**Kick-off memo: twin-motor FPV airplane**

A distributor to model-flying shops and clubs wants a hand-launched, fixed-wing camera airplane with two motors, flown by radio through a forward camera. Its customers carry it to the field by car or on foot, launch it alone, and swap packs and payloads between flights. We plan 5,000 a year.

What it has to do:

- Take-off mass is at most 1,200 g, including up to 250 g of payload carried behind the battery.
- It cruises for 0.6 hours on one pack and reaches 120 km/h.
- At full mass it must fly at 50 km/h or less, so that one person can throw it.
- It withstands a 4 g pull-up at full mass.
- Span is at most 1.1 m. For carrying, no piece is longer than 500 mm, and one hand tool puts it together at the field.
- No propeller may show in the forward camera's picture.
- A short circuit in one motor's supply must leave the other motor running and some control in roll and pitch.
- It is used outdoors in dry weather and full sun, and lands on its belly on short grass.
- Electronics comply with RoHS.

What it has to accept:

- The customers' four-cell 14.8 V lithium polymer pack: 138 x 44 x 31 mm, 3.7 Ah, 370 g. Some will use a lighter 2.2 Ah pack.
- A 19 mm square FPV camera.
- A flight controller with M3 holes on a 30.5 mm square.

We have foam and plastics moulding, composite lay-up, routing, laser and die cutting, milling, turning, printing and light assembly in house. Outside suppliers cover sheet metal, castings, springs, stock sections, circuit boards and standard drives.

Please come back with a layout, the load cases behind it, and a straight answer on every point above.

**Design reasoning**

## What the flying asks for

Full mass is 1.2 kg, or 11.8 N. With a chord of 171 mm at the root and 112 mm near the tip, and the strip through the body counted, the wing area is about 0.136 m².

- **Slow flight:** at a lift coefficient of 1.0, v = √(2 × 11.8 / (1.225 × 0.136)) = 11.9 m/s, or 43 km/h.
- **Pull-up:** 4 g puts 4 × 11.8 / 2 = 23.6 N on each wing.
- **Fast flight:** 120 km/h gives a dynamic pressure of 680 Pa. This sizes the tail and the servos.

My mass budget is 990 g ready to fly: 545 g for the airframe with drives and servos, and 445 g for pack and avionics.

## Motors, tail and body

| Choice | Taken | Alternative | Why it loses |
|---|---|---|---|
| Motors | Ahead of the wing, 171.5 mm out | Behind the wing | About 65 g moves 200 mm aft. The 370 g pack would have to move 35 mm forward, and its front is already only 35 mm from the nose tip |
| Tail | Two panels at 39° | Level tail and fin | The total area is the same, but there are three surfaces to join, and a level tail at boom height lies near the grass |
| Tail servos | In the tail, on the hinge axis | In the body, with long rods | Two rods would cross a joint that opens for carrying. The tail servos cost about 25 mm of pack position instead |
| Body | 3.6 mm shell on frames | Solid sides round the bay | Sides would be 19.5 mm thick. At 110 g/l that is 21 g per dm², against 4 g |
| Wing | Two halves on a tube | One piece | 980 mm doesn't pack into 500 mm |

The propellers turn at y 158 and the lens is at y 2.5, so they stay behind the camera. Each panel has about 0.0157 m². Together they act like 0.019 m² of level tail, 0.40 m behind the balance point.

## A 138 mm pack through a 115 mm opening

The front hatch opening is about 115 mm long. The pack goes in nose first, tilted 24°, and its tail is let down inside a low stop. A plywood bulkhead on two gussets holds its front, 7.5 mm behind the camera. Two straps hold it down, and two spare pairs of slots take the payload.

With the 3.7 Ah pack I estimate balance at y 241, about 17 mm ahead of the neutral point.

## Joints that open for carrying

An 8 x 6 mm carbon tube, 400 mm long, joins the wings. The lift acts 181 mm outside the root, so the moment is 4.3 N·m and the stress 4,270 / 34.4 = 124 MPa. Where the tube ends, at x 200, a 4 mm square spar carries about 1.8 N·m at 210 MPa. Both are modest for carbon with lengthwise fibres, which stands about 600 MPa in compression, but the load crosses about 31 mm of ribbed foam between them. One M3 screw through a tongue locks each wing, and two pegs stop it turning on the tube.

The boom is a 15 x 14 mm carbon tube. Both panels at a lift coefficient of 0.8 push the tail with 13.3 N, 193 mm behind the socket: 2,570 / 79.9 = 32 MPa in the plain wall. The ring's pin hole lies near this section, but even three times that stress, 96 MPa, is low if its fibres too run mostly lengthwise. Two keys of unlike width let the tail go in only one way, and a hand-turned M20 x 1 collar holds it.

## Thrust and control torque

Each 2204 motor drives a 5.1 x 4.2 inch propeller directly. At 21,000 rpm the pitch speed is 0.1067 × 350 = 37 m/s, or 134 km/h. Peak torque of 0.07 N·m is 154 W, from which an ideal propeller would give 9 N standing still. A real one gives less. The motor draws 14 A at peak from a 30 A controller.

For the control surfaces I assume a high hinge coefficient of 0.5 at full throw and 120 km/h:

| Surface | Hinge torque | At the servo | Servo gives |
|---|---|---|---|
| Aileron, 203 x 33.5 mm | 0.077 N·m | 0.06 N·m, by a 12 mm arm and 15 mm horn | 0.07 lasting, 0.22 peak |
| Ruddervator, 148 x 28 mm | 0.04 N·m | 0.04 N·m, direct | the same |

The hinges' own stiffness comes on top and has to be measured.

## Power and leads

The power board feeds each speed controller through its own 20 A fuse. Each controller's 5 V, 2 A regulator feeds the aileron and ruddervator servo of its own side, which take 1.8 A together at stall. The flight controller has a separate 1 A feed.

A nine-pin connector at each wing root and a six-pin one in the boom's end mate as the pieces slide together. The camera lead has a loop, so the nose can come off. Air enters at the body sides and front hatch and leaves by the rear hatch.

## Light foam, hard joints

Foam makes the shape, and harder pieces take the screws. At 5,000 a year, moulds suit the shaped pieces. Dies or a laser suit the flat ones.

| Pieces | Material | Process | What it asks of the shape |
|---|---|---|---|
| Body, wings, spar covers, control surfaces, tail panels, nose, hatches | Expanded polypropylene foam, 110 g/l; 150 g/l for tail panels and ruddervators | Steam moulding | About 2° draft, 3.2° where mould halves shut, 3.2 mm trailing edges |
| Wing skins, camera inserts | Foam sheet, 150 g/l | Die cutting | Flat; the skin closes the wing's cells |
| Root covers and ribs, nacelle and tail shells, GPS cover | ASA, for the sun | Injection moulding | Walls near 1 mm, rounded inside corners |
| Edge guards | ASA, 0.4 mm | Vacuum forming | Open behind |
| Boom seat, socket, ring, collar; clips, cuffs, horns | PA6 | Injection moulding; M20 threads turned, ring drilled | Tapered bores |
| Drive dogs | Acetal | Injection moulding | Tapered hexagon, seats without play |
| Hinges | TPU | Injection moulding | Flat strip, 0.6 mm webs |
| Trays, bulkhead, gussets, stop | 1.5 mm plywood | Laser | Tenons and mortises |
| Motor mounts, transmitter plate | Aluminium 5052-H32 | Blanked, anodised | Flat |
| Skids, servo and receiver covers | PVC | Die cutting | Flat |
| Pushrods | Stainless steel 304 | Cut and threaded wire | M2 at both ends |
| Power board | FR4 | Etched and soldered | 30.5 mm pattern |

Motors, propellers, servos, electronics, carbon stock, magnets and screws are bought.

## Assembly and repair

1. Trays, boom seat and socket go into the left body half, and the right half closes over them.
2. Root covers, controllers, board and flight controller follow.
3. Each wing gets its sleeve, spar, rib, servo and leads before its skin. The motor leads are plugged in before the lower nacelle shell closes.
4. The tail shells close round boom and servos, then the panels plug in.
5. Nose, battery, hatches and propellers go on last.

Each tail panel comes off with one screw, and three more then open the tail housing. All four servos are glued in, so replacing one means cutting the glue.

## Answers to the brief

| Target | Verdict |
|---|---|
| 250 g payload within 1,200 g | **Missed** with the 3.7 Ah pack: 1,200 − 990 = 210 g even on budget. With 150 g/l foam throughout I estimate 1,130 g, which leaves 70 g, or about 200 g with the 2.2 Ah pack. So the moulded pieces ahead of the tail, 236 g in that foam, are made at 110 g/l: they lose 236 × 40 / 150 = 63 g, which weighing must confirm. At 1,067 g there are 133 g left, or about 200 + 63 = 263 g with the 2.2 Ah pack, which the full payload therefore needs. The 13 g to spare lie within the estimate's error, and longer nacelles and folding propellers will eat into them; any excess must come off the airframe |
| 0.6 h cruise | To be tested; 74 W at 14.8 V uses 3.0 of 3.7 Ah. **Missed** with the 2.2 Ah pack, which lasts 0.8 × 2.2 / 5 = 0.35 h with a fifth kept in reserve. Question to the distributor: is that enough for flights with the full payload, which need this pack? |
| 120 km/h | To be tested; pitch speed is 134 km/h |
| Flies at 50 km/h | To be tested; calculated 43 km/h. The throw itself is still open: the front grips lie ahead of the propellers, whose tips pass about 56 mm from the body, so a hand letting go there passes the blades. These grips must go, leaving the rear ones, and the motors must start only after release |
| 4 g pull-up | To be tested, above all the 110 g/l foam between joiner and spar |
| Span 1.1 m | Met, 980 mm |
| Pieces under 500 mm | Met; the longest, the body, is about 443 mm |
| One hand tool | Met; two screws, and a collar turned by hand |
| Propellers out of the picture | Met; they turn about 155 mm behind the lens, and 130 mm once moved forward |
| One side's short circuit | To be tested; fuses and servo supplies are separate |
| Sun and dry weather | To be tested: white foam and TPU hinges for ultraviolet, black nose and hatches for heat |
| Belly landing | **Missed** as a general promise: a blade pointing down reaches 28 mm below the skids. The motors must be stopped first, and a blade may still strike. Folding propellers rated for 21,000 rpm must replace the fixed ones, braked by the speed controllers, with the motors 25 mm further forward: from y 158 the 65 mm blades would fold back to y 223, past the wing's leading edge at y 201. Thrust and top speed have to be tested with them |
| RoHS | To be tested; the board uses lead-free SAC305, and suppliers must declare the rest |
| Given pack, camera and flight controller | Met for fit: 46 mm between the gussets for the 44 mm pack, pads for the 19 mm camera, M3 posts on the 30.5 mm square |

Two more weak spots remain. The 2.2 Ah pack alone balances too far aft, at an estimated y 255, so it needs payload or ballast close behind it. At 120 km/h with full elevator I expect the tail panels to give about 6°, and more in lighter foam, so they keep 150 g/l. This also needs a test, and thicker spars than the 3 mm rods if control suffers.

## Blades near grass and hands

The model below still has the fixed propellers, with the motors too far aft for folding ones, and the front grips. Those changes hold up its release, and so does the distributor's answer on flight time.

design.py (build123d, millimetres) builds the pieces and their assembly, and ends with product, the parts list, where each made piece names the folder of its shop programs. Its other words: bodies: what moves as one, the first standing still; joins: how the copies of a body hold; joints: a tree, each at 0 in the pose drawn; loops: pins that close a linkage; cables: drawn only; order: each copy with the way it comes from, and how far; show: about six seconds of the product at work; yearly: how many are made in a year; spec: the ratings, loads, sizes and flows of such a product; drives: what moves each axis; tools: tool points with their payload; balances: it walks, flies, swims or balances. Part 1 of 4:

FILE: design.py
"""Twin-motor V-tail FPV airplane. X runs to the left wing tip, Y aft from the nose, Z up from the skids."""

import functools
import math
from itertools import accumulate

from build123d import *


DRAFT, FOAM_DRAFT, BORE_DRAFT = 1, 2, 0.6
SHUT_DRAFT = 3.2  # on the edges of openings, where the mould's halves shut on each other
CORNER_R, ROOT_R, WELL_R = 0.5, 0.4, 0.2  # inside corners of mouldings: between walls, at the roots of ribs and bosses, beside a screw's head
GATE_ROOM = 0.8  # before a face that bears a gate's stub
PILOT_D = 1.85  # at the mouth of a boss, for a 2.2 tapping screw

# Body: y, half width, belly, chine, back, fullness (0 round, 1 six-sided)
HULL_ROWS = [(50, 43.3, 6.3, 31, 64.5, 1), (61.5, 44.3, 6, 31, 67, 1), (84, 46, 5.5, 31.5, 71.3, 1), (120, 48.5, 5, 32, 75, 1),
             (160, 50.5, 4, 33, 77.3, 1), (200, 52, 3.5, 33, 78, 1), (240, 52, 3.5, 33, 77.2, 1), (280, 50, 4, 33, 74, 0.95),
             (320, 45.5, 5, 32, 69, 0.85), (350, 40, 7, 31.5, 64.3, 0.7), (380, 31.5, 9.3, 31.5, 58.5, 0.45),
             (400, 25.2, 11.8, 31.5, 53.5, 0.3), (420, 18.3, 15.5, 31.5, 48.3, 0.15), (436.5, 12.7, 18.8, 31.5, 44.2, 0)]
NOSE_ROWS = [(2, 17, 18, 30, 40.5, 0.45), (3.2, 22.5, 15.3, 30, 43.5, 0.55), (8, 29.3, 12, 30, 47.5, 0.75), (16, 34.3, 9.5, 31, 51.2, 0.9),
             (33, 40, 7.2, 31, 57.5, 1), (47, 42.8, 6.4, 31, 62, 1), (64, 44.5, 5.9, 31, 66.7, 1)]
NOSE_JOINT, NOSE_JOINT_Z, NOSE_RAKE = 61, 31, 7.5
BODY_END = HULL_ROWS[-1][0]
# Hatch seats: the angle at which they fall away to each side, and their centre line as (y, z)
FRONT_SEAT = (6.5, [(80, 76), (89, 66.3), (150, 70.5), (199.5, 71), (204, 82)])
REAR_SEAT = (1, [(251, 82), (256.5, 67.9), (315, 61.4), (374.2, 51.1), (386.5, 63)])
# Hatch outlines as (half width, y); they stand a little proud there so that their edges are blunt
FRONT_PLAN, REAR_PLAN, HATCH_SWELL = [(36.6, 76), (40.7, 142), (42.9, 208)], [(40.3, 248), (39.4, 294), (35.5, 340), (25, 386)], 1.7
FRONT_OPENING, REAR_OPENING, OPENING_HALF = (86, 200.5), (266, 323), 30
EARS, EAR_HALF = (140, 152), 24.5  # beside the front opening, for the hatch's magnets
# Hatch rails: first and last y, foot, slope
FRONT_RAILS, REAR_RAILS = [((89, EARS[0]), 60, 3.9), ((EARS[1], FRONT_OPENING[1]), 63.5, 0.6)], [(REAR_OPENING, 61.7, -6.5)]
# The raised band along each hatch: y, half width, height over the back
FRONT_BAND = ((100, 15, -0.8), (130, 17, 0.7), (165, 19, 1.9), (208, 19, 2.1))
REAR_BAND = ((246, 14, 1.4), (290, 14, 1.8), (330, 13, 0.9), (372, 10, -0.8))
FRONT_FINGER, REAR_FINGER = (183, 19), (354, 15)  # y, diameter
HATCH_MAGNETS = {"front": [(x, sum(EARS) / 2, 67) for x in (28.5, -28.5)], "rear": [(0, 261.5, 67.3), (0, 368.5, 52.1)]}  # where they meet
NOSE_MAGNETS = [(x, 61.4, 33) for x in (36.5, -36.5)]  # level with the middle of the joint
MAGNET_D, MAGNET_H = 6, 3
BODY_WALL, HOLLOW_Y = 3.6, (70, 400)
DECK = [(HOLLOW_Y[0], 58.4), (84, 58.4), (138, 60.5), (154, 60.5), (160, 62.5), (199, 64), (248, 64), (254, 61.5), (266, 61.5), (315, 57.5), (352, 51),
        (364, 46.5), (HOLLOW_Y[1], 46.5)]  # its underside
FRAMES, BAY_HALF = [(146, 3.6), (202, 3.6), (250, 10), (294, 3.6), (320, 3.6)], 32.5  # y, thickness at the seam
AFT_BAY, AFT_BAY_HALF = [(318, 14.5), (363, 17.5), (363, 60), (318, 68)], 20
PASSAGE_HALF, PASSAGE_Z = 30.5, (12.5, 54.7, 60.7)  # from the nose to the battery bay: floor, roof in front and behind, at the seam
CHEEK_Z = (14.6, 54)  # of the nose, in that passage
HEAD_ROOM = [(64, 50), (90, 50), (90, 66), (64, 57)]  # for the pack as it tilts in
SEAM_PEGS = [(72, 64.5), (130, 4.6), (207, 69.5), (250, 8.8), (330, 5.4), (383, 52)]
SIDE_INLET = (82, 124, 20.5, 16)  # first and last y, z, height
GRIPS = [((85, 151), (41, 55, 7)), ((297, 343), (17, 21.8, 3))]  # first and last y; lowest and highest groove, count
CROSS_GROOVES, NOSE_GROOVES = 18, ((20, 52), (34, 38.8, 3))  # across the rear grip; along the nose's chine
SKIDS = [(93, 173, 0), (297, 355, 1.5)]  # first and last y, slope
SKID_WIDTH, SKID_T = 34, 0.5
TRAY_Z, TRAY_T, TRAY_HALF = 14, 1.5, 35.5
BATTERY_TRAY, REAR_TRAY = (HOLLOW_Y[0] + 0.3, 247), (253, 322)
TRAY_TONGUE, BULKHEAD_HEIGHT, STOP_HEIGHT, TENON = (30, 24.5), 24, 4, 16  # the tongue's front and half width
LONGERON, LONGERON_Y, LONGERON_Z = 3, (63, 303), 50
GPS_Y, GPS_SEAT_Z, GPS_TOP, GPS_COVER, GPS_SLOPE = 227, 75.6, 83, (34, 36), 32
GPS_WELL, GPS_FLOOR = (27, 29), 68
LENS_Z, CAMERA, CAMERA_Y = 26, 19, 14
CAMERA_BAY = (44, 16.4, 45)  # width, floor, roof
NOSE_BAY = [(28, 50.6, 13, 49.5), (76, 53, 11.8, 59)]  # for the front of the battery: y, width, floor, roof
INSERT_T, FOAM_GRIP = 6, 0.5  # FOAM_GRIP: how far foam is pressed aside where it holds by friction

# Wing: edges as (y at the centre line, sweep, z at the centre line, rise)
LEADING_EDGE, TRAILING_EDGE = (210, 3, 34.5, 0.85), (392, 11.5, 23, 1.5)
THICKNESS, CAMBER = 0.11, 0.033
EDGE, EDGE_BULGE = 3.2, 1.1  # trailing edges are as thick as the beads need to fill them
ROOT_X, TIP_X, RIB_T = 73, 461, 1.1
ROOT_FILLET = (8, 5)  # above, below
# Winglet: leading point, trailing point, cant, share of the wing's thickness and camber
WINGLET_ROWS = [((469, 185.6, 41.5), (469, 296.8, 35.4), 6, 0.98, 0.97), ((476, 186.6, 42.3), (476, 296, 36.8), 22, 0.88, 0.85),
                ((481.5, 191, 45), (481, 297, 40.3), 42, 0.72, 0.6), ((485.3, 201, 50.5), (484.2, 299.3, 45.8), 60, 0.55, 0.35),
                ((487.6, 215, 58), (486.2, 302, 52.3), 71, 0.42, 0.18), ((489, 231, 64.3), (487.5, 303.3, 58.3), 75, 0.32, 0.1)]
GUARD_X, GUARD_WIDTH, GUARD_T = (201, 460.5), 11, 0.4
ROOT_COVER_X, ROOT_COVER_Y, COVER_T, COVER_RIB = (51, 72.8), (227, 305), 1.1, 0.9
ROOT_NOTCH_X, ROOT_NOTCH_Y = 54, (233, 299)
JOINER_Y, JOINER_Z, JOINER_D, JOINER_HALF = 250, 38, 8, 200
SLEEVE_D, SLEEVE_END = 9, JOINER_HALF  # the foam at the sleeve's end takes up the joiner's scatter
CONNECTOR_Y, CONNECTOR, SOCKET_DEPTH, PLUG_DEPTH = 270, (24, 8), 14, 12
COVER_SCREW, LOCK_SCREW = (64, 238.5), (64, 291.5)
TONGUE, TONGUE_LEAD_IN = (11, 3), 1
RIB_WINDOWS = [(235, 15, 9), (311, 20, 9), (343, 16, 4)]  # y, length, height
ROOT_PEGS, ROOT_PEG = [(221, 37.5), (328, 33.5)], (4.5, 7)
CHANNEL_X, CHANNEL_WIDTH = (70, 204), 16  # for the joiner's sleeve
CHANNEL_Z = JOINER_Z - SLEEVE_D / 2 + 0.5
ROOT_CELL, LID_T = ((78, 145), (218, 239)), 3.6  # ahead of the channel, and closed by its cover
MOTOR_LEAD_X, WING_LEAD_Y, SERVO_LEAD_Y = 161.5, 266.5, 263.5
MOTOR_PLUG, MOTOR_PLUG_Y = (11.5, 5.2, 10), 219.5  # MR30: width, height, length of each half
SERVO_PLUG, WING_SERVO_PLUG_X, TAIL_SERVO_PLUG = (7.8, 2.6, 14), 223, (6.5, 644, 33)  # three pins at 2.54
WINDOW, WINDOW_SIZE = (113, 287), 26  # in the skin, for receiver and video transmitter
HEAT_PLATE, RECEIVER_COVER, FILM_T = (50, 40, 0.5), 36, 0.3
TRANSMITTER, ANTENNA, ANTENNA_AT = (18, 18, 5), (30, 8, 0.8), (112, 324)
SPAR, SPAR_ALONG, SPAR_AFT, SPAR_TOP = 4, (-165, 195), -30, 1.3  # in the aileron's frame
# A flat foam sheet closes the wing's cells from below
SKIN = Pos(0, 0, 31.1) * Rot(-1.16, -1.17, 0)
WING_WALL, SKIN_T, SKIN_LEDGE, SKIN_END, SKIN_CHORD = 3.2, 1.5, 3, 457, (0.11, 0.85)
WING_RIBS = [(140, 3), (176, 4), (209, 4), (292, 3), (333, 3), (375, 3), (416, 3)]  # x, thickness
PYLON_CORE = [(-14, 203.5), (14, 203.5), (14, 230), (-1, 230), (-1, 219), (-14, 219)]  # from the motor's axis

# Aileron; its frame has X out along the hinge line, Y aft and Z up
AILERON_IN, AILERON_OUT, AILERON_CHORD, AILERON_THROW = 243.5, 442, 33.5, 21
AILERON_WEBS = [(2, 36), (84, 119), (166, 200)]
LEAF, LEAF_T, WEB_T, HINGE_GAP, HINGE_BEVEL = 6, 0.9, 0.6, 0.75, 20
SLIT_T, SLIT_MOUTH, BARB_T, HINGE_SPINE = 1.2, 1.8, 1.7, 3
STIFFENER_D = 1.5
HORN_AT, HORN_T, HORN_HEIGHT = 41.5, 1.6, 15
SERVO_AHEAD, SERVO_UP, ARM_RADIUS, BALL_OFFSET = 58.5, 3, 12, 3.5
SERVO_THROW = 26.5
BALL_D, LINK_LENGTH, ROD_D, ROD_GRIP, ROD_THREAD = 4, 15, 2, 8, 10
ROD_LENGTH = SERVO_AHEAD - 2 * (LINK_LENGTH - ROD_GRIP)
# Standard 9 g servo: the output stands on the origin, the case runs along Y
SERVO_W, SERVO_CASE, SERVO_LUGS, SERVO_H, SPLINE_D, SPLINE_H, SPLINE_R = 12, (-6, 17), (-10.5, 21.5), 27, 4.8, 3.5, 0.2

# Nacelle: y, half width, bottom, widest line, top, fullness
MOTOR_X, MOTOR_Z, FIREWALL_Y, FIREWALL_T, MOUNT_T = 171.5, 37, 180, 4.4, 1.5
NACELLE_ROWS = ((180, 20.5, 21.3, 37, 53.5, 0.4), (192, 22.5, 20, 37, 55.6, 0.45), (205, 23.3, 19.5, 37, 56.5, 0.45), (225, 23, 20.2, 37, 55.2, 0.45),
                (242, 21.5, 22.8, 37, 52.3, 0.4), (254, 17.5, 25.8, 37, 49.3, 0.3), (266, 10, 29.5, 37, 44.5, 0.2))
NACELLE_WALL, NACELLE_SKIRT, NACELLE_END, STRAP_HALF, PYLON_Y = 1.2, 195, 246, 17, 190
NACELLE_SCREWS, SKIRT_LEAN = (198, 236), 3
MOUNT_SCREWS = [(x, z) for x in (-16, 16) for z in (-5.5, 5.5)]
MOTOR_SCREWS = [(-8, 0), (8, 0), (0, -9.5), (0, 9.5)]  # the 16 x 19 cross of a 22-series motor
MOTOR_LEAD, LEAD_NOTCH = (-6.9, -6.9), 5.5  # where the leads leave the motor's foot
BELL_D, PROP_SEAT, HUB_H = 27, 16.5, 8
PROP_R, PROP_CLOCK = 64.8, 3
# Blade: radius, chord, angle; its outer half has the pitch of 4.2 inch
BLADE_ROWS = [(4, 8, 34), (11, 13, 34), (18, 17.5, 33), (26, 17, 30), (34, 14.6, 26.5), (42, 12, 22), (50, 9.3, 18.8), (58, 6.5, 16.3), (PROP_R, 3.6, 14.7)]

# Boom
BOOM_Z, BOOM_D = 31.5, 15
BOOM_BORE, BOOM_Y = 14, (340, 612)
SOCKET_Y, SOCKET_D, SOCKET_FIN, SOCKET_THREAD, SOCKET_PITCH = (404, 443.7), 18.6, 14.8, 20, 1
COLLAR_D, COLLAR_LENGTH, COLLAR_GAP = 24, 14, 0.4
# The keys enter 2.3 before the plug's pins touch, and their unlike widths let the tail go in one way only
RING_D, RING_T, KEY_WIDTHS, KEY_LENGTH, KEY_POINT = 18, 5, (6, 4.5), 6.5, 1.2
RING_PIN_D, RING_PIN_AT, RING_PIN_HOLE = 3, 2, 3.05  # through ring and boom
COLLAR_LIP, COLLAR_THREAD, SOCKET_RUN_OUT = SOCKET_Y[1] + RING_T - BODY_END, (2.4, 9.6), 1.6  # behind the body's end
SEAT_Y, SEAT_FLANGE, SEAT_FUNNEL = 348, (48, 38, 1.2), (2, 4)  # the funnel's flare and depth
SEAT_FLOOR = BOOM_Y[0] - 0.8  # clear of the boom's end, so that the ring seats first
TAIL_PLUG_D, TAIL_SOCKET_DEPTH, TAIL_SOCKET_FLAT, TAIL_PLUG_KEY, THREAD_PLAY = 12, 9, 5.2, 3, 0.06

# Tail; its frame has X out along the hinge line, Y aft and Z square to the panel
TAIL_DIHEDRAL, TAIL_SWEEP, TAIL_APEX_Z, TAIL_THROW = 39, 6.4, 30, 26
TAIL_ROOT, TAIL_HINGE_Y = 43.5, 696.5  # where the hinge line leaves the housing: along the panel, aft
# Panel: leading and trailing point as (along the panel, y), thickness
PANEL_ROOT = ((31.8, 592), (46.6, 724.3), 12.4)
PANEL_TIP_ROWS = [((174, 625.4), (174, 709.9), 8.8), ((179.5, 629), (179.5, 709.2), 8.5), ((184, 636.5), (184, 708.3), 7.9),
                  ((187.5, 644), (187.5, 706.5), 6.7), ((189.6, 649), (189.6, 704), 4.8), ((190.5, 653), (190.5, 700.5), 3)]
TAIL_WEBS = [(16, 46), (113, 142)]
TAIL_SPAR_D, TAIL_SPAR_FROM, TAIL_SPAR_SWEEP, TAIL_SPAR_LENGTH, TAIL_SPAR_PINS = 3, (-14, -63), 23, 132, (31, 79, 126)
CLIP_Y, CLIP_REACH, PANEL_SCREW = (-67, -43), 11, (-11.5, -54)
CLIP_DEPTH, CLIP_HALF = 17, 7.2
CUFF_X, CUFF_HUB = (1, 14), 11
DOG_AF, DOG_LENGTH, DOG_GAP, TAIL_SERVO_X = 6.86, 10, 0.3, -5
CUFF_LENGTH, CUFF_SOCKET = CUFF_X[1] - CUFF_X[0], DOG_LENGTH + TAIL_SERVO_X + 0.8 - CUFF_X[0]
# Tail housing: y, half width, bottom, widest line, top, fullness
POD_ROWS = ((574, 10.5, 20.8, 31.5, 42.2, 0), (581, 12.6, 18.2, 34.7, 44.8, 0.02), (590, 14.6, 16.3, 41.5, 47.5, 0.1), (610, 17, 14.3, 43.8, 50.5, 0.2),
            (650, 18, 13.6, 44.6, 52, 0.25), (690, 15.5, 15.2, 42.5, 49, 0.2), (708, 12.5, 17.8, 40.1, 46, 0.12), (726, 8.8, 22, 36.6, 41.5, 0.03),
            (737, 6.2, 25.4, 31.5, 37.7, 0))
POD_Y, POD_VENT = (574, 737), 8
POD_WALL, POD_CROWN, POD_END_WALL, END_PLATE = 1, 1.4, 2, 1.2
POD_SEAM = [(560, 0), (577, 0), (588, 1), (728.5, 1), (735, 0), (750, 0)]  # y, 0 where it is level and 1 where it follows the panels
POD_SCREWS, POD_SADDLES, BOOM_PEG = (622, 668, 715), (592, 609), (600.5, 3)
KEEL, KEEL_HALF = [(604, 17), (616, 11.5), (697, 11.5), (704, 19.5)], 3.7
KEEL_SLOTS = [(631.5, 654), (659, 662), (674, 696)]
# Frames in the lower shell, ahead of and behind the panels' tongues: y, thickness at the top, gap to the upper shell
POD_FRAMES, POD_FRAME_T, POD_FRAME_GAP = (628.8, 656.7), 0.9, 0.7
POD_PASSAGE = (17, 28.5, 1)  # through the frames, for the servos' leads and plugs: width, floor, corner radius
# Socket fairing, from its nose aft: distance behind the hinge line, half thickness
FAIRING_HALF = SERVO_W / 2 + POD_WALL
FAIRING_NOSE = [(-106.5, 0), (-104.5, 2.7), (-97, 5.2), (-83, 6.9), (-68, FAIRING_HALF)]
FAIRING_FLANK = [(-42, FAIRING_HALF), (-28, 6.2), (-23, FAIRING_HALF), (11.5, FAIRING_HALF), (18, 2.4), (28.5, 1.3)]
FAIRING_FOOT = (9, 586, 728.5)  # along the panel, leading and trailing y

# Electrics
# The pack reaches into the nose: that sets the balance at y 241, 29% of the mean chord, about 17 ahead of the neutral point
# A lighter pack lies against the same bulkhead, and keeps that balance only with a payload strapped in close behind it
BATTERY, BATTERY_FRONT, BATTERY_PLAY = (44, 138, 31), 35, 3
BATTERY_BACK = BATTERY_FRONT + BATTERY[1]
STRAP_Y, PAYLOAD_STRAP_Y, STRAP = (97, 160), (190, 216), (20, 1)
STACK_Y, STACK_HOLES, LOWER_POST, UPPER_POST, POST_STUD = 297, 30.5, 10, 15, 6  # the standard 30.5 mm flight-stack pattern
BOARD_WIDTH, BOARD_Y, BOARD_T, BOARD_CORNER = 58, (-20, 20), 1.6, 2
BATTERY_PADS, ESC_PADS, FEED_PLUG = [(-4.4, -15), (4.4, -15)], [(25, 5.5), (25, 0.5)], (0, 15.5)  # plus, then minus; from the stack's middle
ESC, ESC_X, ESC_Y, ESC_Z = (7, 34, 18), 34.5, 307, 20
XT60_Y, XT60, XT30 = STRAP_Y[0], (15.6, 8), (5.2, 10.2, 9)
PHASE_PLUG, CAMERA_PLUG = (27, 266), (30.5, 180)  # where they lie on the trays


def tan(degrees):
    return math.tan(math.radians(degrees))


def along(rows, at):
    """The row at a station, on curves through the given rows that never overshoot them."""
    steps = [b[0] - a[0] for a, b in zip(rows, rows[1:])]
    rates = [[(v - u) / h for u, v in zip(a, b)] for a, b, h in zip(rows, rows[1:], steps)]
    slopes = [rates[0], *([2 * p * q / (p + q) if p * q > 0 else 0 for p, q in zip(a, b)] for a, b in zip(rates, rates[1:])), rates[-1]]
    k = max([0, *(i for i, row in enumerate(rows[:-1]) if row[0] <= at)])
    t, h = (at - rows[k][0]) / steps[k], steps[k]
    return [(1 + 2 * t) * (1 - t) ** 2 * a + t * (1 - t) ** 2 * h * p + t * t * (3 - 2 * t) * b + t * t * (t - 1) * h * q
            for a, b, p, q in zip(rows[k], rows[k + 1], slopes[k], slopes[k + 1])]


def spaced(first, last, count):
    return [first + (last - first) * k / (count - 1) for k in range(count)]


def evenly(points, count):
    """Points at even steps along a polyline."""
    run = [0, *accumulate(math.dist(a, b) for a, b in zip(points, points[1:]))]
    found = []
    for s in spaced(0, run[-1], count):
        k = max(i for i in range(len(points) - 1) if run[i] <= s)
        found.append(tuple(a + (b - a) * (s - run[k]) / (run[k + 1] - run[k]) for a, b in zip(points[k], points[k + 1])))
    return found


def spline(points):
    return Edge.make_spline([Vector(p) for p in points], parameters=list(range(len(points))))


def closed(edge):
    return Wire([edge, Edge.make_line(edge @ 1, edge @ 0)])


def foil_wire(points):
    """A wing section with a rounded trailing edge."""
    skin, middle = spline(points), (Vector(points[0]) + Vector(points[-1])) / 2
    return Wire([skin, Edge.make_three_point_arc(skin @ 1, middle + (middle - skin @ 0.5).normalized() * EDGE_BULGE, skin @ 0)])


def joined_lofts(*runs):
    """One solid from lofts that follow each other; each run is (sections, ruled)."""
    faces = [face for wires, ruled in runs for face in Shell.make_loft(wires, ruled).faces()]
    solid = Solid(Shell([*faces, Face(runs[0][0][0]), Face(runs[-1][0][-1])]))
    return solid.fix()


def under(height, xs, ys, floor):
    """All that lies between a floor and the surface z = height(x, y)."""
    sections = []
    for y in ys:
        top = [(x, y, height(x, y)) for x in xs]
        sections.append(Wire([spline(top), *Wire.make_polygon([top[-1], (xs[-1], y, floor), (xs[0], y, floor), top[0]], close=False).edges()]))
    return Solid.make_loft(sections)


def prism(plane, corners, depth, draft=0, radius=0):
    """A polygon drawn out from a plane; with draft it narrows as it goes."""
    with BuildPart() as part:
        with BuildSketch(plane) as outline:
            Polygon(*corners, align=None)
            if radius:
                fillet(outline.vertices(), radius)
        extrude(amount=abs(depth), dir=plane.z_dir * math.copysign(1, depth), taper=draft)
    return part.part


def rectangle(xs, ys):
    return [(xs[0], ys[0]), (xs[1], ys[0]), (xs[1], ys[1]), (xs[0], ys[1])]


def about(middle, size):
    return middle - size / 2, middle + size / 2


def block(xs, ys, zs):
    return Solid.make_box(xs[1] - xs[0], ys[1] - ys[0], zs[1] - zs[0], Plane((xs[0], ys[0], zs[0])))


def pin(start, way, diameter, length, draft=0):
    """A round pin from a point; with draft it narrows as it goes."""
    plane = Plane(start, z_dir=way)
    if not draft:
        return Solid.make_cylinder(diameter / 2, length, plane)
    return Solid.make_cone(diameter / 2, diameter / 2 - length * tan(draft), length, plane)


def screw_well(seat, way, head, hole, floor):
    """The well for a screw's head, opening out along a way, and the hole through its floor."""
    with BuildPart() as well:
        add(pin(seat, way, head, 22, -BORE_DRAFT))
        fillet(well.edges().filter_by(GeomType.CIRCLE).sort_by(SortBy.RADIUS)[0], WELL_R)
        add(pin(seat, [-v for v in way], hole, floor))
    return well.part


def level(z):
    return Plane.XY.offset(z)


def across(x):
    """A plane across the span, drawn on in (y, z)."""
    return Plane.YZ.offset(x)


def frame_at(y):
    """A plane across the body, drawn on in (x, z); it faces forward."""
    return Plane.XZ.offset(-y)


def mirrored(shape):
    return shape.mirror(Plane.YZ)


def twin(place):
    """The place of a piece's mirror image on the right side."""
    plane = Plane(place)
    o, x, z = plane.origin, plane.x_dir, plane.z_dir
    return Plane((-o.X, o.Y, o.Z), (x.X, -x.Y, -x.Z), (-z.X, z.Y, z.Z)).location


# ---------------------------------------------------------------- the skin

def quarter(half, high, full, lean, crown):
    """A quarter of a section, from its widest line to the centre line."""
    power, points = 2 / (2 + 4 * full), []
    for k in range(101):
        turn = math.pi / 4 * (1 - math.cos(math.pi * k / 100))
        rise = math.sin(turn) ** power
        x = (half - lean * abs(high) * rise) * (math.cos(turn) ** power if k < 100 else 0)
        points.append((x, high * rise * (1 - crown * (x / half) ** 2)))
    return points


def hull_quarters(row):
    _, half, belly, chine, back, full = row
    lean = 0.03 + 0.12 * full
    return [[(x, chine + z) for x, z in quarter(half, end - chine, full, lean, crown * full)] for end, crown in ((back, 0.2), (belly, 0.1))]


def hull_section(row, rake=0):
    edges = []
    for side in hull_quarters(row):
        half = evenly(side, 10)
        edges.append(spline([(x, row[0] - tan(rake) * (z - NOSE_JOINT_Z), z) for x, z in half + [(-x, z) for x, z in half[-2::-1]]]))
    return Wire(edges)


def hull_x(y, z, rows=HULL_ROWS):
    """The body's half width at a height."""
    row = along(rows, y)
    side = hull_quarters(row)[z < row[3]]
    for (x0, z0), (x1, z1) in zip(side, side[1:]):
        if (z0 - z) * (z1 - z) <= 0:
            return x0 + (x1 - x0) * (z - z0) / (z1 - z0)
    return 0


@functools.cache
def hull(swell=0):
    rows = [(y, half + swell, *rest) for y, half, *rest in HULL_ROWS]
    return Solid.make_loft([hull_section(along(rows, y)) for y in spaced(HULL_ROWS[0][0], BODY_END, 18)])


@functools.cache
def nose_skin():
    stations = evenly([along(NOSE_ROWS, y)[:2] for y in spaced(NOSE_ROWS[0][0], NOSE_ROWS[-1][0], 240)], 14)
    return Solid.make_loft([hull_section(along(NOSE_ROWS, y), NOSE_RAKE) for y, _ in stations])


def edge_point(edge, x):
    y, sweep, z, rise = edge
    return Vector(x, y - x * tan(sweep), z + x * tan(rise))


def foil(share, chord, thickness, camber):
    """Height of the mean line and half thickness at a share of the chord."""
    shape = 1.4845 * math.sqrt(share) - 0.63 * share - 1.758 * share ** 2 + 1.4215 * share ** 3 - 0.518 * share ** 4
    return 4 * camber * chord * share * (1 - share), thickness * chord * shape + EDGE / 2 * share


# Round a section, from the trailing edge over the top and back underneath: share of the chord, side
FOIL_STATIONS = [(1 - math.cos(math.pi / 2 * k / 12), (k > 0) - (k < 0)) for k in range(12, -13, -1)]


def foil_points(lead, trail, thickness=THICKNESS, camber=CAMBER, up=(0, 0, 1), grow=0):
    lead, trail, up, points = Vector(lead), Vector(trail), Vector(up), []
    trail -= (trail - lead).normalized() * EDGE_BULGE
    for share, side in FOIL_STATIONS:
        mean, half = foil(share, (trail - lead).length, thickness, camber)
        points.append(lead + (trail - lead) * share + up * (mean + side * half))
    return [p + n * grow for p, n in zip(points, foil_normals(points))]


def foil_normals(points):
    ways = [points[max(k - 1, 0)] - points[min(k + 1, len(points) - 1)] for k in range(len(points))]
    return [Vector(0, -way.Z, way.Y).normalized() for way in ways]


def wing_points(x, grow=0):
    return foil_points(edge_point(LEADING_EDGE, x), edge_point(TRAILING_EDGE, x), grow=grow)


def wing_z(x, y, side=0):
    """Height of the wing's upper skin (1), mean line (0) or lower skin (-1)."""
    lead, trail = edge_point(LEADING_EDGE, x), edge_point(TRAILING_EDGE, x)
    share = min(max((y - lead.Y) / (trail.Y - lead.Y), 0), 1)
    mean, half = foil(share, (trail - lead).length, THICKNESS, CAMBER)
    return lead.Z + (trail.Z - lead.Z) * share + mean + side * half


def wing_panel(first, last, grow=0):
    return Solid.make_loft([foil_wire(wing_points(x, grow)) for x in (first, last)], ruled=True)


@functools.cache
def wing_skin():
    root, tip = (foil_wire(wing_points(x)) for x in (ROOT_X, TIP_X))
    first = (edge_point(LEADING_EDGE, TIP_X), edge_point(TRAILING_EDGE, TIP_X), 0, 1, 1)
    rows = [(k, *lead, *trail, *rest) for k, (lead, trail, *rest) in enumerate((first, *WINGLET_ROWS))]
    winglet = []
    for step in spaced(0, len(WINGLET_ROWS), 13)[1:]:
        _, *ends, cant, thick, bow = along(rows, step)
        winglet.append(foil_wire(foil_points(ends[:3], ends[3:], THICKNESS * thick, CAMBER * bow, Vector(0, 0, 1).rotate(Axis.Y, -cant))))
    return joined_lofts(([root, tip], True), ([tip, *winglet], False))


def fillet_point(index, turn):
    """A point of the blend between wing and body; turn runs from 0 at the wing joint to 90 on the body."""
    share, side = FOIL_STATIONS[index]
    reach, rise = math.sin(math.radians(turn)), 1 - math.cos(math.radians(turn))
    start = wing_points(ROOT_X)
    normal = foil_normals(start)[index]
    radius = (sum(ROOT_FILLET) + (ROOT_FILLET[0] - ROOT_FILLET[1]) * normal.Z) / 2 * (1 - 0.85 * share ** 3)
    point = start[index] + normal * radius * (rise + 0.1 * reach)
    for _ in range(3):
        run = (ROOT_X + 1 - hull_x(point.Y, point.Z)) * reach
        point = start[index] + normal * radius * (rise + 0.1 * reach) + Vector(-run, run * tan(TRAILING_EDGE[1]) * share + 12 * rise * share ** 4, -0.02 * run * share)
    return point


@functools.cache
def wing_stub():
    rings = [[fillet_point(k, turn) for k in range(len(FOIL_STATIONS))] for turn in spaced(0, 88, 8)]
    wires = [foil_wire(ring) for ring in rings]
    return joined_lofts((wires, False), ([wires[-1], foil_wire([(14, p.Y, p.Z) for p in rings[-1]])], True))


def pod_section(row, wall, crown):
    """A smooth section of two sides that meet at the top and the bottom; its wall is so many times as thick at the top."""
    y, half, bottom, widest, top, full = row
    side = evenly(quarter(half - wall, top - widest - wall * crown, full, 0, 0)[::-1] + quarter(half - wall, bottom - widest + wall, full, 0, 0)[1:], 17)
    step = math.dist(side[0], side[1])
    return Wire([Edge.make_spline([Vector(hand * x, y, widest + z) for x, z in side], [(hand * step, 0, 0), (-hand * step, 0, 0)], parameters=list(range(17)), scale=False)
                 for hand in (1, -1)])


@functools.cache
def pod(rows, first, last, wall=0, crown=1):
    return Solid.make_loft([pod_section(along(rows, y), wall, crown) for y in spaced(first, last, round((last - first) / 7))])


# The left tail panel's frame: X out along the hinge line, Y aft, Z square to the panel
PANEL_PLANE = Pos(0, 0, TAIL_APEX_Z) * Rot(0, -TAIL_DIHEDRAL, 0)
TAIL = PANEL_PLANE * Pos(TAIL_ROOT, TAIL_HINGE_Y) * Rot(0, 0, -TAIL_SWEEP)


def on_tail(out, y):
    """A point of the panel's outline in the tail's frame."""
    return (TAIL.inverse() * PANEL_PLANE * Pos(out, y)).position


def panel_section(lead, trail, thick):
    lead, trail = on_tail(*lead), on_tail(*trail)
    return foil_wire(foil_points(lead, trail, thick / (trail - lead).length, 0))


@functools.cache
def panel_skin():
    tip = [panel_section(*row) for row in PANEL_TIP_ROWS]
    return joined_lofts(([panel_section(*PANEL_ROOT), tip[0]], True), (tip, False))


def fairing_section(place, wall):
    nose = [(v + wall * max(1 - half / FAIRING_HALF, 0), max(half - wall * (1 if half > 3 else 0.8), 0)) for v, half in FAIRING_NOSE]
    flank = [(v, half - wall) for v, half in FAIRING_FLANK]
    if wall:
        flank = [*flank[:-3], (flank[-3][0] - wall / 2, flank[-3][1]), (flank[-2][0] - wall, flank[-2][1] - 0.2)]
    curve = [place(v, h) for v, h in nose[::-1]] + [place(v, -h) for v, h in nose[1:]]
    straight = [curve[-1], *(place(v, -h) for v, h in flank), *(place(v, h) for v, h in flank[::-1]), curve[0]]
    return Wire([spline(curve), *Wire.make_polygon(straight, close=False).edges()])


@functools.cache
def fairing(wall=0, end=0, radius=0):
    """The left socket fairing, in the tail's frame; its front edge is swept, the rest runs straight in, and its end may be rounded."""
    out, lead, trail = FAIRING_FOOT
    front, back = on_tail(out, lead), on_tail(out, trail)

    def foot(v, half):
        v += (front.Y - FAIRING_NOSE[0][0]) * max((FAIRING_NOSE[-1][0] - v) / (FAIRING_NOSE[-1][0] - FAIRING_NOSE[0][0]), 0)
        return Vector(front.X + (back.X - front.X) * (v - front.Y) / (back.Y - front.Y) - wall, v, half)

    last = math.radians(80)

    def rim(turn):
        return fairing_section(lambda v, half: Vector(end - radius * (math.sin(last) - math.sin(turn)), v, half), wall + radius * (1 - math.cos(turn)))

    flank = [fairing_section(foot, wall), rim(0)]
    return joined_lofts((flank, True), ([rim(turn) for turn in spaced(0, last, 4)], False)) if radius else Solid.make_loft(flank, ruled=True)


# ---------------------------------------------------------------- body

def back_z(y):
    return along(HULL_ROWS, y)[4]


@functools.cache
def behind_nose():
    """All behind the raked joint between nose and body."""
    lean = 60 * tan(DRAFT)
    return Pos(0, NOSE_JOINT, NOSE_JOINT_Z) * Rot(NOSE_RAKE, 0, 0) * prism(level(-120), [(-60, lean), (0, 0), (60, lean), (60, 450), (-60, 450)], 240)


def hatch_seat(seat, gap=0, reach=46):
    """The left half of the room that a hatch takes."""
    (angle, profile), faces = seat, []
    for x in (0, reach):
        fall, spread = x * tan(angle), x * tan(FOAM_DRAFT) - gap
        _, first, *middle, last, _ = profile
        slant = [(b[0] - a[0]) / (b[1] - a[1]) for a, b in ((profile[0], first), (last, profile[-1]))]
        front, back = ([(y + way * spread + (to - z) * lean, to) for to in (110, z - fall)] for (y, z), way, lean in zip((first, last), (-1, 1), slant))
        points = [*front, *((y, z - fall) for y, z in middle), *back[::-1]]
        with BuildSketch(across(x)) as outline:
            Polygon(*points, align=None)
            fillet([v for v in outline.vertices() if min(math.dist((v.X, v.Y), points[k]) for k in (1, -2)) < 0.01], 4 + fall)
        faces.append(outline.sketch.face())
    return Solid.make_loft([face.outer_wire() for face in faces], ruled=True)


def scoop(length, width, depth, narrow=0.1):
    """A NACA duct along Y, sunk below the plane z = 0."""
    sections = []
    for t in spaced(0, 1, 6):
        half, floor = width / 2 * (narrow + (1 - narrow) * math.sin(math.pi / 2 * t) ** 1.5), 0.5 - (depth + 0.5) * t
        top = half + (8 - floor) * tan(5)
        sections.append(Wire.make_polygon([(x, length * t, z) for x, z in ((-half, floor), (half, floor), (top, 8), (-top, 8))]))
    return Solid.make_loft(sections)


def side_inlet():
    first, last, z, height = SIDE_INLET
    lip, mouth = Vector(hull_x(first, z), first, z), Vector(hull_x(last, z), last, z)
    ramp = Plane(lip, x_dir=(0, 0, -1), z_dir=(mouth - lip).cross(Vector(0, 0, 1))).location * scoop(last - first - 3, height - 2, 7)
    return [ramp, prism(across(54), rectangle((last - 7.5, last + 0.5), about(z, height + 1.5)), BAY_HALF - 54.5, FOAM_DRAFT, 2.5)]


def groove(floor, flank):
    """A V-groove in the left side through points of its floor; flank is its half width, as a vector."""
    out, flank = Vector(1.7, 0, 0), Vector(flank)
    return Solid.make_loft([Wire.make_polygon([p, p + out - flank, p + out + flank]) for p in map(Vector, floor)], ruled=True)


def grip_grooves():
    grooves = [groove([(hull_x(y, z) - 0.2, y, z) for y in ends], (0, 0, 1.1)) for ends, heights in GRIPS for z in spaced(*heights)]
    (first, last), (low, high, _) = GRIPS[1]
    return grooves + [groove([(hull_x(y, z) - 0.15, y, z) for z in (low - 1.2, high + 1.2)], (0, 1.1, 0)) for y in spaced(first + 1.5, last - 1.5, CROSS_GROOVES)]


def nose_grooves():
    """They run out toward the tip, so that the mould draws."""
    ends, heights = NOSE_GROOVES
    return [groove([(hull_x(y + tan(NOSE_RAKE) * (z - NOSE_JOINT_Z), z, NOSE_ROWS) - depth, y, z) for y, depth in zip(spaced(*ends, 4), (-0.3, 0.4, 0.4, 0.4))],
                   (0, 0, 1.1)) for z in spaced(*heights)]


@functools.cache
def body_recesses():
    """What is sunk into the left half from outside."""
    return [hatch_seat(FRONT_SEAT), hatch_seat(REAR_SEAT), *side_inlet(),
            prism(across(ROOT_X + 2), rectangle((ROOT_NOTCH_Y[0] - 0.5, ROOT_NOTCH_Y[1] + 0.5), (15, 60)), ROOT_NOTCH_X - ROOT_X - 2, 1.5),
            *(pin((ROOT_X + 1, y, z), (-1, 0, 0), ROOT_PEG[0] + 0.2, ROOT_PEG[1] + 2, FOAM_DRAFT) for y, z in ROOT_PEGS)]


def body_frames():
    """What stays standing in the left half's hollow: frames for the trays and the boom's seat, a boss for the joiner, and the floor of the air inlet."""
    bay = prism(across(-2), rectangle(HOLLOW_Y, (TRAY_Z + 0.5, 80)), BAY_HALF + 2)
    beside = prism(across(0), rectangle(about(ESC_Y, ESC[1] + 8), (TRAY_Z + 1, ESC_Z + ESC[2] + 4)), ESC_X + ESC[0] / 2, DRAFT)
    frames = [prism(across(-2), rectangle(about(y, thick), (-5, 80)), 60, -DRAFT) - bay - beside for y, thick in FRAMES]
    return [*frames, prism(across(-2), rectangle(about(SEAT_Y + 0.6, 8), (-5, 80)), 60, -DRAFT),
            pin((BAY_HALF, JOINER_Y, JOINER_Z), (1, 0, 0), JOINER_D + 8, 20, -DRAFT),
            Pos(36, SIDE_INLET[1] - 7, 0) * Rot(0, 0, 7) * prism(across(0), rectangle((-60, 10), (0, 32)), 20, -FOAM_DRAFT)]


def body_hollow():
    rows = [along(HULL_ROWS, y) for y in spaced(HOLLOW_Y[0] - 4, HOLLOW_Y[1] + 4, 16)]
    inner = [hull_section((y, half - BODY_WALL, belly + BODY_WALL, chine, back - BODY_WALL, full)) for y, half, belly, chine, back, full in rows]
    outline, sections = [(HOLLOW_Y[0], 0), *DECK, (HOLLOW_Y[1], 0)], []
    for x in (-1, 60):
        lean = x * tan(DRAFT)
        sections.append(Wire.make_polygon([(x, min(max(y, HOLLOW_Y[0] + lean), HOLLOW_Y[1] - lean), z - lean) for y, z in outline]))
    with BuildPart() as part:
        add(Solid.make_loft(inner))
        add(Solid.make_loft(sections, ruled=True), mode=Mode.INTERSECT)
        add(body_frames(), mode=Mode.SUBTRACT)
    return part.part


@functools.cache
def body_rooms():
    """What is hollowed out of the left half from the seam."""
    def room(corners, half, radius=0, draft=1.5):
        return prism(across(-1), corners, half + 1, draft, radius)

    def pocket(seat, way):
        """For a magnet; it ends in a point beyond the face."""
        way = Vector(way)
        return pin(seat - way * MAGNET_H, way, MAGNET_D, 2 * MAGNET_H) + Solid.make_cone(MAGNET_D / 2, 0, 1, Plane(seat + way * MAGNET_H, z_dir=way))

    def slot(seat, half):
        """From a magnet's pocket to the opening beside it."""
        return prism(across(seat.X), rectangle(about(seat.Y, MAGNET_D), about(seat.Z, MAGNET_D)), half - 1 - seat.X, -SHUT_DRAFT)

    ear, nose = Vector(HATCH_MAGNETS["front"][0]), Vector(NOSE_MAGNETS[0])
    magnets = [*(pocket(Vector(seat), (0, 0, 1)) for seat in (ear, *HATCH_MAGNETS["rear"])), pocket(nose, (0, -1, 0)), slot(ear, EAR_HALF), slot(nose, PASSAGE_HALF)]
    lean = OPENING_HALF / 2 * tan(SHUT_DRAFT)
    floor, low, high = PASSAGE_Z
    return [body_hollow(), room(AFT_BAY, AFT_BAY_HALF, 3, SHUT_DRAFT),
            room([(50, floor), (76, floor), (76, high), (50, low)], PASSAGE_HALF, 3, SHUT_DRAFT), room(HEAD_ROOM, EAR_HALF),
            *(room(rectangle((first - lean, last + lean), (54, 80)), half, draft=SHUT_DRAFT) for (first, last), half in
              (((FRONT_OPENING[0], EARS[0]), OPENING_HALF), ((EARS[0] - 3, EARS[1] + 3), EAR_HALF - 0.2), ((EARS[1], FRONT_OPENING[1]), OPENING_HALF))),
            room(rectangle(REAR_OPENING, (50, 80)), OPENING_HALF, draft=SHUT_DRAFT),
            *(room(rectangle((first - 0.3, last + 0.3), (TRAY_Z, TRAY_Z + TRAY_T)), TRAY_HALF + 0.2, draft=0) for first, last in (BATTERY_TRAY, REAR_TRAY)),
            room(rectangle((LONGERON_Y[0] - 0.5, LONGERON_Y[1] + 0.5), about(LONGERON_Z, LONGERON)), BAY_HALF + LONGERON, draft=0),
            room(rectangle(about(GPS_Y, GPS_WELL[1] + 0.4), (GPS_FLOOR - 0.3, 80)), GPS_WELL[0] / 2, draft=DRAFT),
            room(rectangle(about(GPS_Y, GPS_COVER[1] + 1.9), (GPS_SEAT_Z - 1, 84)), GPS_COVER[0] / 2 + 0.3, draft=SHUT_DRAFT),
            room(rectangle(about(GPS_Y + 9, 6), (58, 72)), 3),
            pin((20, JOINER_Y, JOINER_Z), (1, 0, 0), JOINER_D + 0.9, ROOT_NOTCH_X - 20, 0.7),
            prism(across(20), rectangle(about(CONNECTOR_Y, 23), about(JOINER_Z, 11)), ROOT_NOTCH_X - 20, 1.5, 3),
            pin((0, 360, BOOM_Z), (0, 1, 0), BOOM_D + 0.6, 50), pin((0, SOCKET_Y[0] - GATE_ROOM, BOOM_Z), (0, 1, 0), SOCKET_D, 50),
            room(rectangle((SOCKET_Y[0] + 2, BODY_END + 2), about(BOOM_Z, 30)), 0.7, draft=0),
            room(rectangle((SEAT_Y, SEAT_Y + SEAT_FLANGE[2]), about(BOOM_Z + 1, SEAT_FLANGE[1] + 0.4)), SEAT_FLANGE[0] / 2 + 0.2, draft=0), *magnets]


def skid_place(first, slope):
    return Pos(0, first, 0) * Rot(slope, 0, 0)


@functools.cache
def body_outside():
    """The left half as it looks from outside."""
    with BuildPart() as part:
        add(hull())
        add(behind_nose(), mode=Mode.INTERSECT)
        split(bisect_by=Plane.YZ, keep=Keep.TOP)
        add(wing_stub())
        for first, last, slope in SKIDS:  # pads above the skids
            pad = [(-11, 10), (-1, SKID_T), (last - first + 1, SKID_T), (last - first + 11, 10)]
            add(skid_place(first, slope) * prism(across(0), pad, SKID_WIDTH / 2 + 1, 0.7))
        add(grip_grooves(), mode=Mode.SUBTRACT)
        add(body_recesses(), mode=Mode.SUBTRACT)
    return part.part


@functools.cache
def body_half():
    with BuildPart() as part:
        add(body_outside())
        for room in body_rooms():
            add(room, mode=Mode.SUBTRACT)
    return part.part

def seam_pegs(way, play=0):
    return [pin((0, y, z), (way, 0, 0), 4.5 + play, 4 + play, 4) for y, z in SEAM_PEGS]


@functools.cache
def make_left_body_half():
    with BuildPart() as part:
        add(body_half())
        add(seam_pegs(1, 0.2), mode=Mode.SUBTRACT)
    return part.part


@functools.cache
def make_right_body_half():
    with BuildPart() as part:
        add(mirrored(body_half()))
        add(seam_pegs(1))
    return part.part


def hatch_band(rows):
    sections = []
    for y in spaced(rows[0][0], rows[-1][0], 6):
        _, half, rise = along(rows, y)
        top, sag = back_z(y) + rise, half ** 2 / 290
        arc = Edge.make_three_point_arc((-half, y, top - sag), (0, y, top), (half, y, top - sag))
        sides = [(half, y, top - sag), (half + 5, y, top - sag - 5), (-half - 5, y, top - sag - 5), (-half, y, top - sag)]
        sections.append(Wire([arc, *Wire.make_polygon(sides, close=False).edges()]))
    return Solid.make_loft(sections)


def hatch_room(seat):
    half = hatch_seat(seat, gap=0.3, reach=60)
    return half + mirrored(half)


def hatch_rails(runs):
    """Pairs of rails that set a hatch in its opening."""
    rails = []
    for ends, foot, slope in runs:
        first, last = ends[0] + 2, ends[1] - 2
        sections = [Wire.make_polygon([(x, y, foot + (y - first) * tan(slope) + high) for x, y in
                                       rectangle((OPENING_HALF - 4.6 + shrink, OPENING_HALF - shrink), (first + shrink, last - shrink))])
                    for high, shrink in ((0, 0.25), (5.5, 0))]
        rails.append(Solid.make_loft(sections, ruled=True))
    return [*rails, *map(mirrored, rails)]


def hatch_magnet_holes(name):
    return [pin((x, y, z - 3), (0, 0, 1), MAGNET_D, MAGNET_H + 3) for x, y, z in HATCH_MAGNETS[name]]


def on_back(first, last, lift=0):
    """A place on the body's back whose Y runs from one station to another."""
    way = Vector(0, last - first, back_z(last) - back_z(first))
    return Plane((0, first, back_z(first) + lift), x_dir=(1, 0, 0), z_dir=Vector(1, 0, 0).cross(way)).location


def front_hatch_wells():
    """Air inlet, its window and the finger hole."""
    return [on_back(92, 156, 0.3) * scoop(64, 19, 3, 0.25), prism(level(88), rectangle(about(0, 23), (153, 165.5)), -30, FOAM_DRAFT, 3),
            pin((0, FRONT_FINGER[0], 88), (0, 0, -1), FRONT_FINGER[1] + 0.6, 30, FOAM_DRAFT)]


def rear_hatch_wells():
    """Air outlet, its window and the finger hole."""
    return [on_back(376, 292, 1.2) * Rot(0, 180, 0) * scoop(84, 21, 1.2, 0.8), prism(level(84), rectangle(about(0, 25), (287.5, 296)), -30, FOAM_DRAFT, 3),
            pin((0, REAR_FINGER[0], 74), (0, 0, -1), REAR_FINGER[1] + 0.8, 30, FOAM_DRAFT)]


def hatch_crown(band, plan):
    """A hatch's skin, within its outline."""
    with BuildPart() as part:
        with BuildSketch(level(30)):
            with BuildLine():
                Spline(*plan)
                Polyline(plan[-1], (0, plan[-1][1]))
                Polyline(plan[0], (0, plan[0][1]))
                mirror(about=Plane.YZ)
            make_face()
        extrude(amount=70)
        add(hull(HATCH_SWELL) + hatch_band(band), mode=Mode.INTERSECT)
    return part.part


def hatch(crown, seat, rails, wells, magnets):
    with BuildPart() as part:
        add(crown)
        add(hatch_room(seat), mode=Mode.INTERSECT)
        add(hatch_rails(rails))
        for cut in (*wells, *hatch_magnet_holes(magnets)):
            add(cut, mode=Mode.SUBTRACT)
    return part.part


def make_front_hatch():
    return hatch(hatch_crown(FRONT_BAND, FRONT_PLAN), FRONT_SEAT, FRONT_RAILS, front_hatch_wells(), "front")


def make_rear_hatch():
    return hatch(hatch_crown(REAR_BAND, REAR_PLAN), REAR_SEAT, REAR_RAILS, rear_hatch_wells(), "rear")


def nose_rooms():
    width, floor, roof = CAMERA_BAY
    spread = 20 * tan(1.5)
    with BuildPart() as bay:
        for y, wide, low, high in NOSE_BAY:
            with BuildSketch(frame_at(y)):
                with Locations((0, (low + high) / 2)):
                    RectangleRounded(wide, high - low, 2.5)
        loft(ruled=True)
    return [prism(frame_at(CAMERA_Y + 20), rectangle(about(0, width + 2 * spread), (floor - spread, roof + spread)), 20, 1.5, 3), bay.part,
            pin((0, CAMERA_Y + 1, LENS_Z), (0, -1, 0), 14, 9, FOAM_DRAFT), pin((0, 7, LENS_Z), (0, -1, 0), 10.2, 5, SHUT_DRAFT),
            *(pin((x, y - MAGNET_H, z), (0, 1, 0), MAGNET_D, 8) for x, y, z in NOSE_MAGNETS)]


def microphone_hole():
    return pin((0, 48, 88), (0, 0, -1), 5, 44, DRAFT)


@functools.cache
def make_nose():
    with BuildPart() as part:
        add(nose_skin())
        add(behind_nose(), mode=Mode.SUBTRACT)
        for hand in (1, -1):  # cheeks that enter the body
            cheek = rectangle(sorted((hand * (PASSAGE_HALF - 4), hand * (PASSAGE_HALF + 0.3))), CHEEK_Z)
            add(prism(frame_at(56), cheek, -13, 1.5, 1.8))
        with BuildSketch(Plane((0, NOSE_ROWS[0][0] - 0.5, NOSE_JOINT_Z), x_dir=(1, 0, 0), z_dir=Vector(0, 1, 0).rotate(Axis.X, NOSE_RAKE))):  # bezel
            with Locations((0, NOSE_JOINT_Z - LENS_Z - 1)):
                SlotOverall(29, 14)
        extrude(amount=1.4, taper=30, mode=Mode.SUBTRACT)
        add([pin((x, 1, LENS_Z), (0, 1, 0), 2.8, 5.5, FOAM_DRAFT) for x in (-9.5, 9.5)], mode=Mode.SUBTRACT)
        with BuildSketch(Pos(0, 26, 60.8) * Rot(20, 0, 0) * Plane.XY) as spindle:  # flute on the crown
            with BuildLine():
                ThreePointArc((0, -36), (6.5, 0), (0, 36))
                Line((0, 36), (0, -36))
            make_face()
        revolve(axis=Axis((0, 26, 60.8), Vector(0, 1, 0).rotate(Axis.X, 20)), mode=Mode.SUBTRACT)
        add([*nose_grooves(), *map(mirrored, nose_grooves())], mode=Mode.SUBTRACT)
        add(nose_rooms(), mode=Mode.SUBTRACT)
        add(microphone_hole(), mode=Mode.SUBTRACT)
    return part.part


def make_camera_insert():
    width, floor, roof = CAMERA_BAY
    with BuildPart() as part:
        with BuildSketch():
            RectangleRounded(width + 4 * FOAM_GRIP, roof - floor + 4 * FOAM_GRIP, 3)
            with Locations((0, LENS_Z - (floor + roof) / 2 - 1 - FOAM_GRIP)):
                Rectangle(CAMERA - 2 * FOAM_GRIP, CAMERA + 2, mode=Mode.SUBTRACT)
        extrude(amount=INSERT_T)
    return part.part


def gps_cover_room(wall):
    width, length = (size - 2 * wall - 0.6 for size in GPS_COVER)
    with BuildPart() as room:
        add(prism(Plane.XY, rectangle(about(0, width), about(0, length)), GPS_TOP - GPS_SEAT_Z - wall, GPS_SLOPE, 4.5))
        fillet(room.faces().sort_by(Axis.Z)[-1].edges(), CORNER_R)
    return room.part


def gps_cover_skirt():
    """Grips in the foam of the well."""
    width, length = (size + 2 * FOAM_GRIP + 0.4 for size in GPS_WELL)
    with BuildPart() as part:
        with BuildSketch(level(GPS_TOP - GPS_SEAT_Z)):
            RectangleRounded(width, length, 3.1)
            RectangleRounded(width - 2.8, length - 2.8, 1.7, mode=Mode.SUBTRACT)
        extrude(amount=-12.5, taper=DRAFT)
        add(gps_cover_room(COVER_T - 0.2) + block((-20, 20), (-20, 20), (-10, 0)), mode=Mode.INTERSECT)
    return part.part


def make_gps_cover():
    flange = 2
    with BuildPart() as part:
        with BuildSketch():
            RectangleRounded(*GPS_COVER, 3)
        extrude(amount=flange, taper=15)
        with BuildSketch(level(flange)):
            RectangleRounded(GPS_COVER[0] - 3, GPS_COVER[1] - 3, 4)
        extrude(amount=GPS_TOP - GPS_SEAT_Z - flange, taper=GPS_SLOPE)
        fillet(part.faces().filter_by(Plane.XY).sort_by(Axis.Z)[1].inner_wires()[0].edges(), CORNER_R)
        add(gps_cover_room(COVER_T), mode=Mode.SUBTRACT)
        add(gps_cover_skirt())
        fillet(part.edges(Select.NEW), ROOT_R)
    return part.part


def skid(first, last):
    with BuildPart() as part:
        with BuildSketch():
            RectangleRounded(SKID_WIDTH, last - first, 5, align=(Align.CENTER, Align.MIN))
        extrude(amount=SKID_T)
    return part.part


def make_front_skid():
    return skid(*SKIDS[0][:2])


def make_rear_skid():
    return skid(*SKIDS[1][:2])


BULKHEAD_Y, STOP_Y = BATTERY_FRONT - TRAY_T / 2, BATTERY_BACK + BATTERY_PLAY + TRAY_T / 2
GUSSET_X, GUSSET_END, GUSSET_TENON_Y = TRAY_TONGUE[1] - TRAY_T / 2, 76, 54
TRAY_WINDOWS, SIDE_WINDOW_Y = [(40, 66), (76, 141), (151, 172), (182, 198), (206, 241)], 126  # a finger guides the straps through them


def make_battery_tray():
    (first, last), (front, half) = BATTERY_TRAY, TRAY_TONGUE
    with BuildPart() as part:
        with BuildSketch():
            with Locations((0, (first + last) / 2)):
                RectangleRounded(2 * TRAY_HALF, last - first, 2)
            with Locations((0, (front + first) / 2)):
                Rectangle(2 * half, first - front)
            with Locations(*((hand * (BATTERY[0] / 2 + 2), y) for hand in (1, -1) for y in (*STRAP_Y, *PAYLOAD_STRAP_Y))):  # strap slots
                RectangleRounded(4, STRAP[0] + 2, 0.8, mode=Mode.SUBTRACT)
            for start, end in TRAY_WINDOWS:
                with Locations((0, (start + end) / 2)):
                    RectangleRounded(34, end - start, 5, mode=Mode.SUBTRACT)
            with Locations(*((hand * 26, SIDE_WINDOW_Y) for hand in (1, -1))):
                RectangleRounded(8, 28, 3, mode=Mode.SUBTRACT)
            with Locations((0, BULKHEAD_Y), (0, STOP_Y)):  # mortises
                Rectangle(TENON + 0.1, TRAY_T + 0.1, mode=Mode.SUBTRACT)
            with Locations(*((hand * half, GUSSET_TENON_Y) for hand in (1, -1))):
                Rectangle(2 * TRAY_T, TENON + 0.1, mode=Mode.SUBTRACT)
        extrude(amount=TRAY_T)
    return part.part


def tenoned(outline, at=0):
    """An upright's outline with its tenon into the tray; Y is up from the tray."""
    with BuildSketch() as sketch:
        Polygon(*outline, align=None)
        with Locations((at, -TRAY_T / 2)):
            Rectangle(TENON, TRAY_T)
    return sketch.sketch


def make_battery_bulkhead():
    """Takes the pack's weight in a hard landing, and keeps the camera out of its cells."""
    with BuildPart() as part:
        with BuildSketch():
            add(tenoned(rectangle(about(0, 2 * GUSSET_X - TRAY_T), (0, BULKHEAD_HEIGHT))))
            with Locations((0, BULKHEAD_HEIGHT / 2)):  # tenons into both gussets
                Rectangle(2 * GUSSET_X + TRAY_T, TENON / 2)
        extrude(amount=TRAY_T)
    return part.part


def make_bulkhead_gusset():
    front = TRAY_TONGUE[0]
    with BuildPart() as part:
        with BuildSketch():
            add(tenoned([(front, 0), (GUSSET_END, 0), (GUSSET_END, 3), (BATTERY_FRONT + 3, BULKHEAD_HEIGHT), (front, BULKHEAD_HEIGHT)], GUSSET_TENON_Y))
            with Locations((BULKHEAD_Y, BULKHEAD_HEIGHT / 2)):
                Rectangle(TRAY_T + 0.1, TENON / 2 + 0.1, mode=Mode.SUBTRACT)
        extrude(amount=TRAY_T)
    return part.part


def make_battery_stop():
    with BuildPart() as part:
        extrude(tenoned(rectangle(about(0, BATTERY[0] - 8), (0, STOP_HEIGHT))), amount=TRAY_T)
    return part.part


def make_electronics_tray():
    first, last = REAR_TRAY
    with BuildPart() as part:
        with BuildSketch():
            with Locations((0, (first + last) / 2 - STACK_Y)):
                RectangleRounded(2 * TRAY_HALF, last - first, 2)
            with GridLocations(STACK_HOLES, STACK_HOLES, 2, 2):
                Circle(1.7, mode=Mode.SUBTRACT)
            Circle(13, mode=Mode.SUBTRACT)
            with Locations((0, PHASE_PLUG[1] + 1 - STACK_Y)):
                RectangleRounded(40, 18, 4, mode=Mode.SUBTRACT)
            with GridLocations(52, 0, 2, 1):
                RectangleRounded(10, 36, 4, mode=Mode.SUBTRACT)
        extrude(amount=TRAY_T)
    return part.part


def make_power_board():
    with BuildPart() as part:
        with BuildSketch():
            with Locations((0, sum(BOARD_Y) / 2)):
                RectangleRounded(BOARD_WIDTH, BOARD_Y[1] - BOARD_Y[0], BOARD_CORNER)
            with GridLocations(STACK_HOLES, STACK_HOLES, 2, 2):
                Circle(1.6, mode=Mode.SUBTRACT)
            with Locations(*BATTERY_PADS):
                Circle(1.5, mode=Mode.SUBTRACT)
            with Locations(*((hand * x, y) for x, y in ESC_PADS for hand in (1, -1))):
                Circle(0.9, mode=Mode.SUBTRACT)
        extrude(amount=BOARD_T)
    return part.part


# ---------------------------------------------------------------- boom; these pieces have Z pointing aft

def socket_bore():
    return pin((0, 0, SOCKET_Y[1] - BODY_END), (0, 0, -1), BOOM_D + 0.1, SOCKET_Y[1] - SOCKET_Y[0], -0.5)


def key_prisms(top, play, length, point):
    """The ring's two keys, or their notches, from a height forward."""
    keys = []
    for hand, width in zip((1, -1), KEY_WIDTHS):
        half = (width + play) / 2
        flank = [(half, top), (half - (length - point) * tan(BORE_DRAFT), top - length + point)] + [(half - point, top - length)] * bool(point)
        keys.append(prism(across(0), [*flank, *((-y, z) for y, z in flank[::-1])], hand * SOCKET_THREAD))
    return keys


def socket_mouth():
    return pin((0, 0, SOCKET_Y[1] - BODY_END), (0, 0, -1), BOOM_D + 1.3, 0.6, 45)


def make_boom_socket():
    first, last = (y - BODY_END for y in SOCKET_Y)
    with BuildPart() as part:
        with BuildSketch():
            Circle(SOCKET_D / 2)
        extrude(amount=first)
        with BuildSketch():  # M20 x 1
            Circle((SOCKET_THREAD - THREAD_PLAY) / 2)
        extrude(amount=last)
        with BuildSketch(Plane.YZ):  # fins in the body's seam
            Polygon((-SOCKET_FIN, first + 2), (SOCKET_FIN, first + 2), (SOCKET_FIN, -8), (12.7, 0), (-12.7, 0), (-SOCKET_FIN, -8), align=None)
        extrude(amount=0.7, both=True)
        add([socket_bore(), socket_mouth()], mode=Mode.SUBTRACT)
        add(key_prisms(last, 0.1, KEY_LENGTH + 0.3, 0), mode=Mode.SUBTRACT)  # notches for the ring's keys
    return part.part
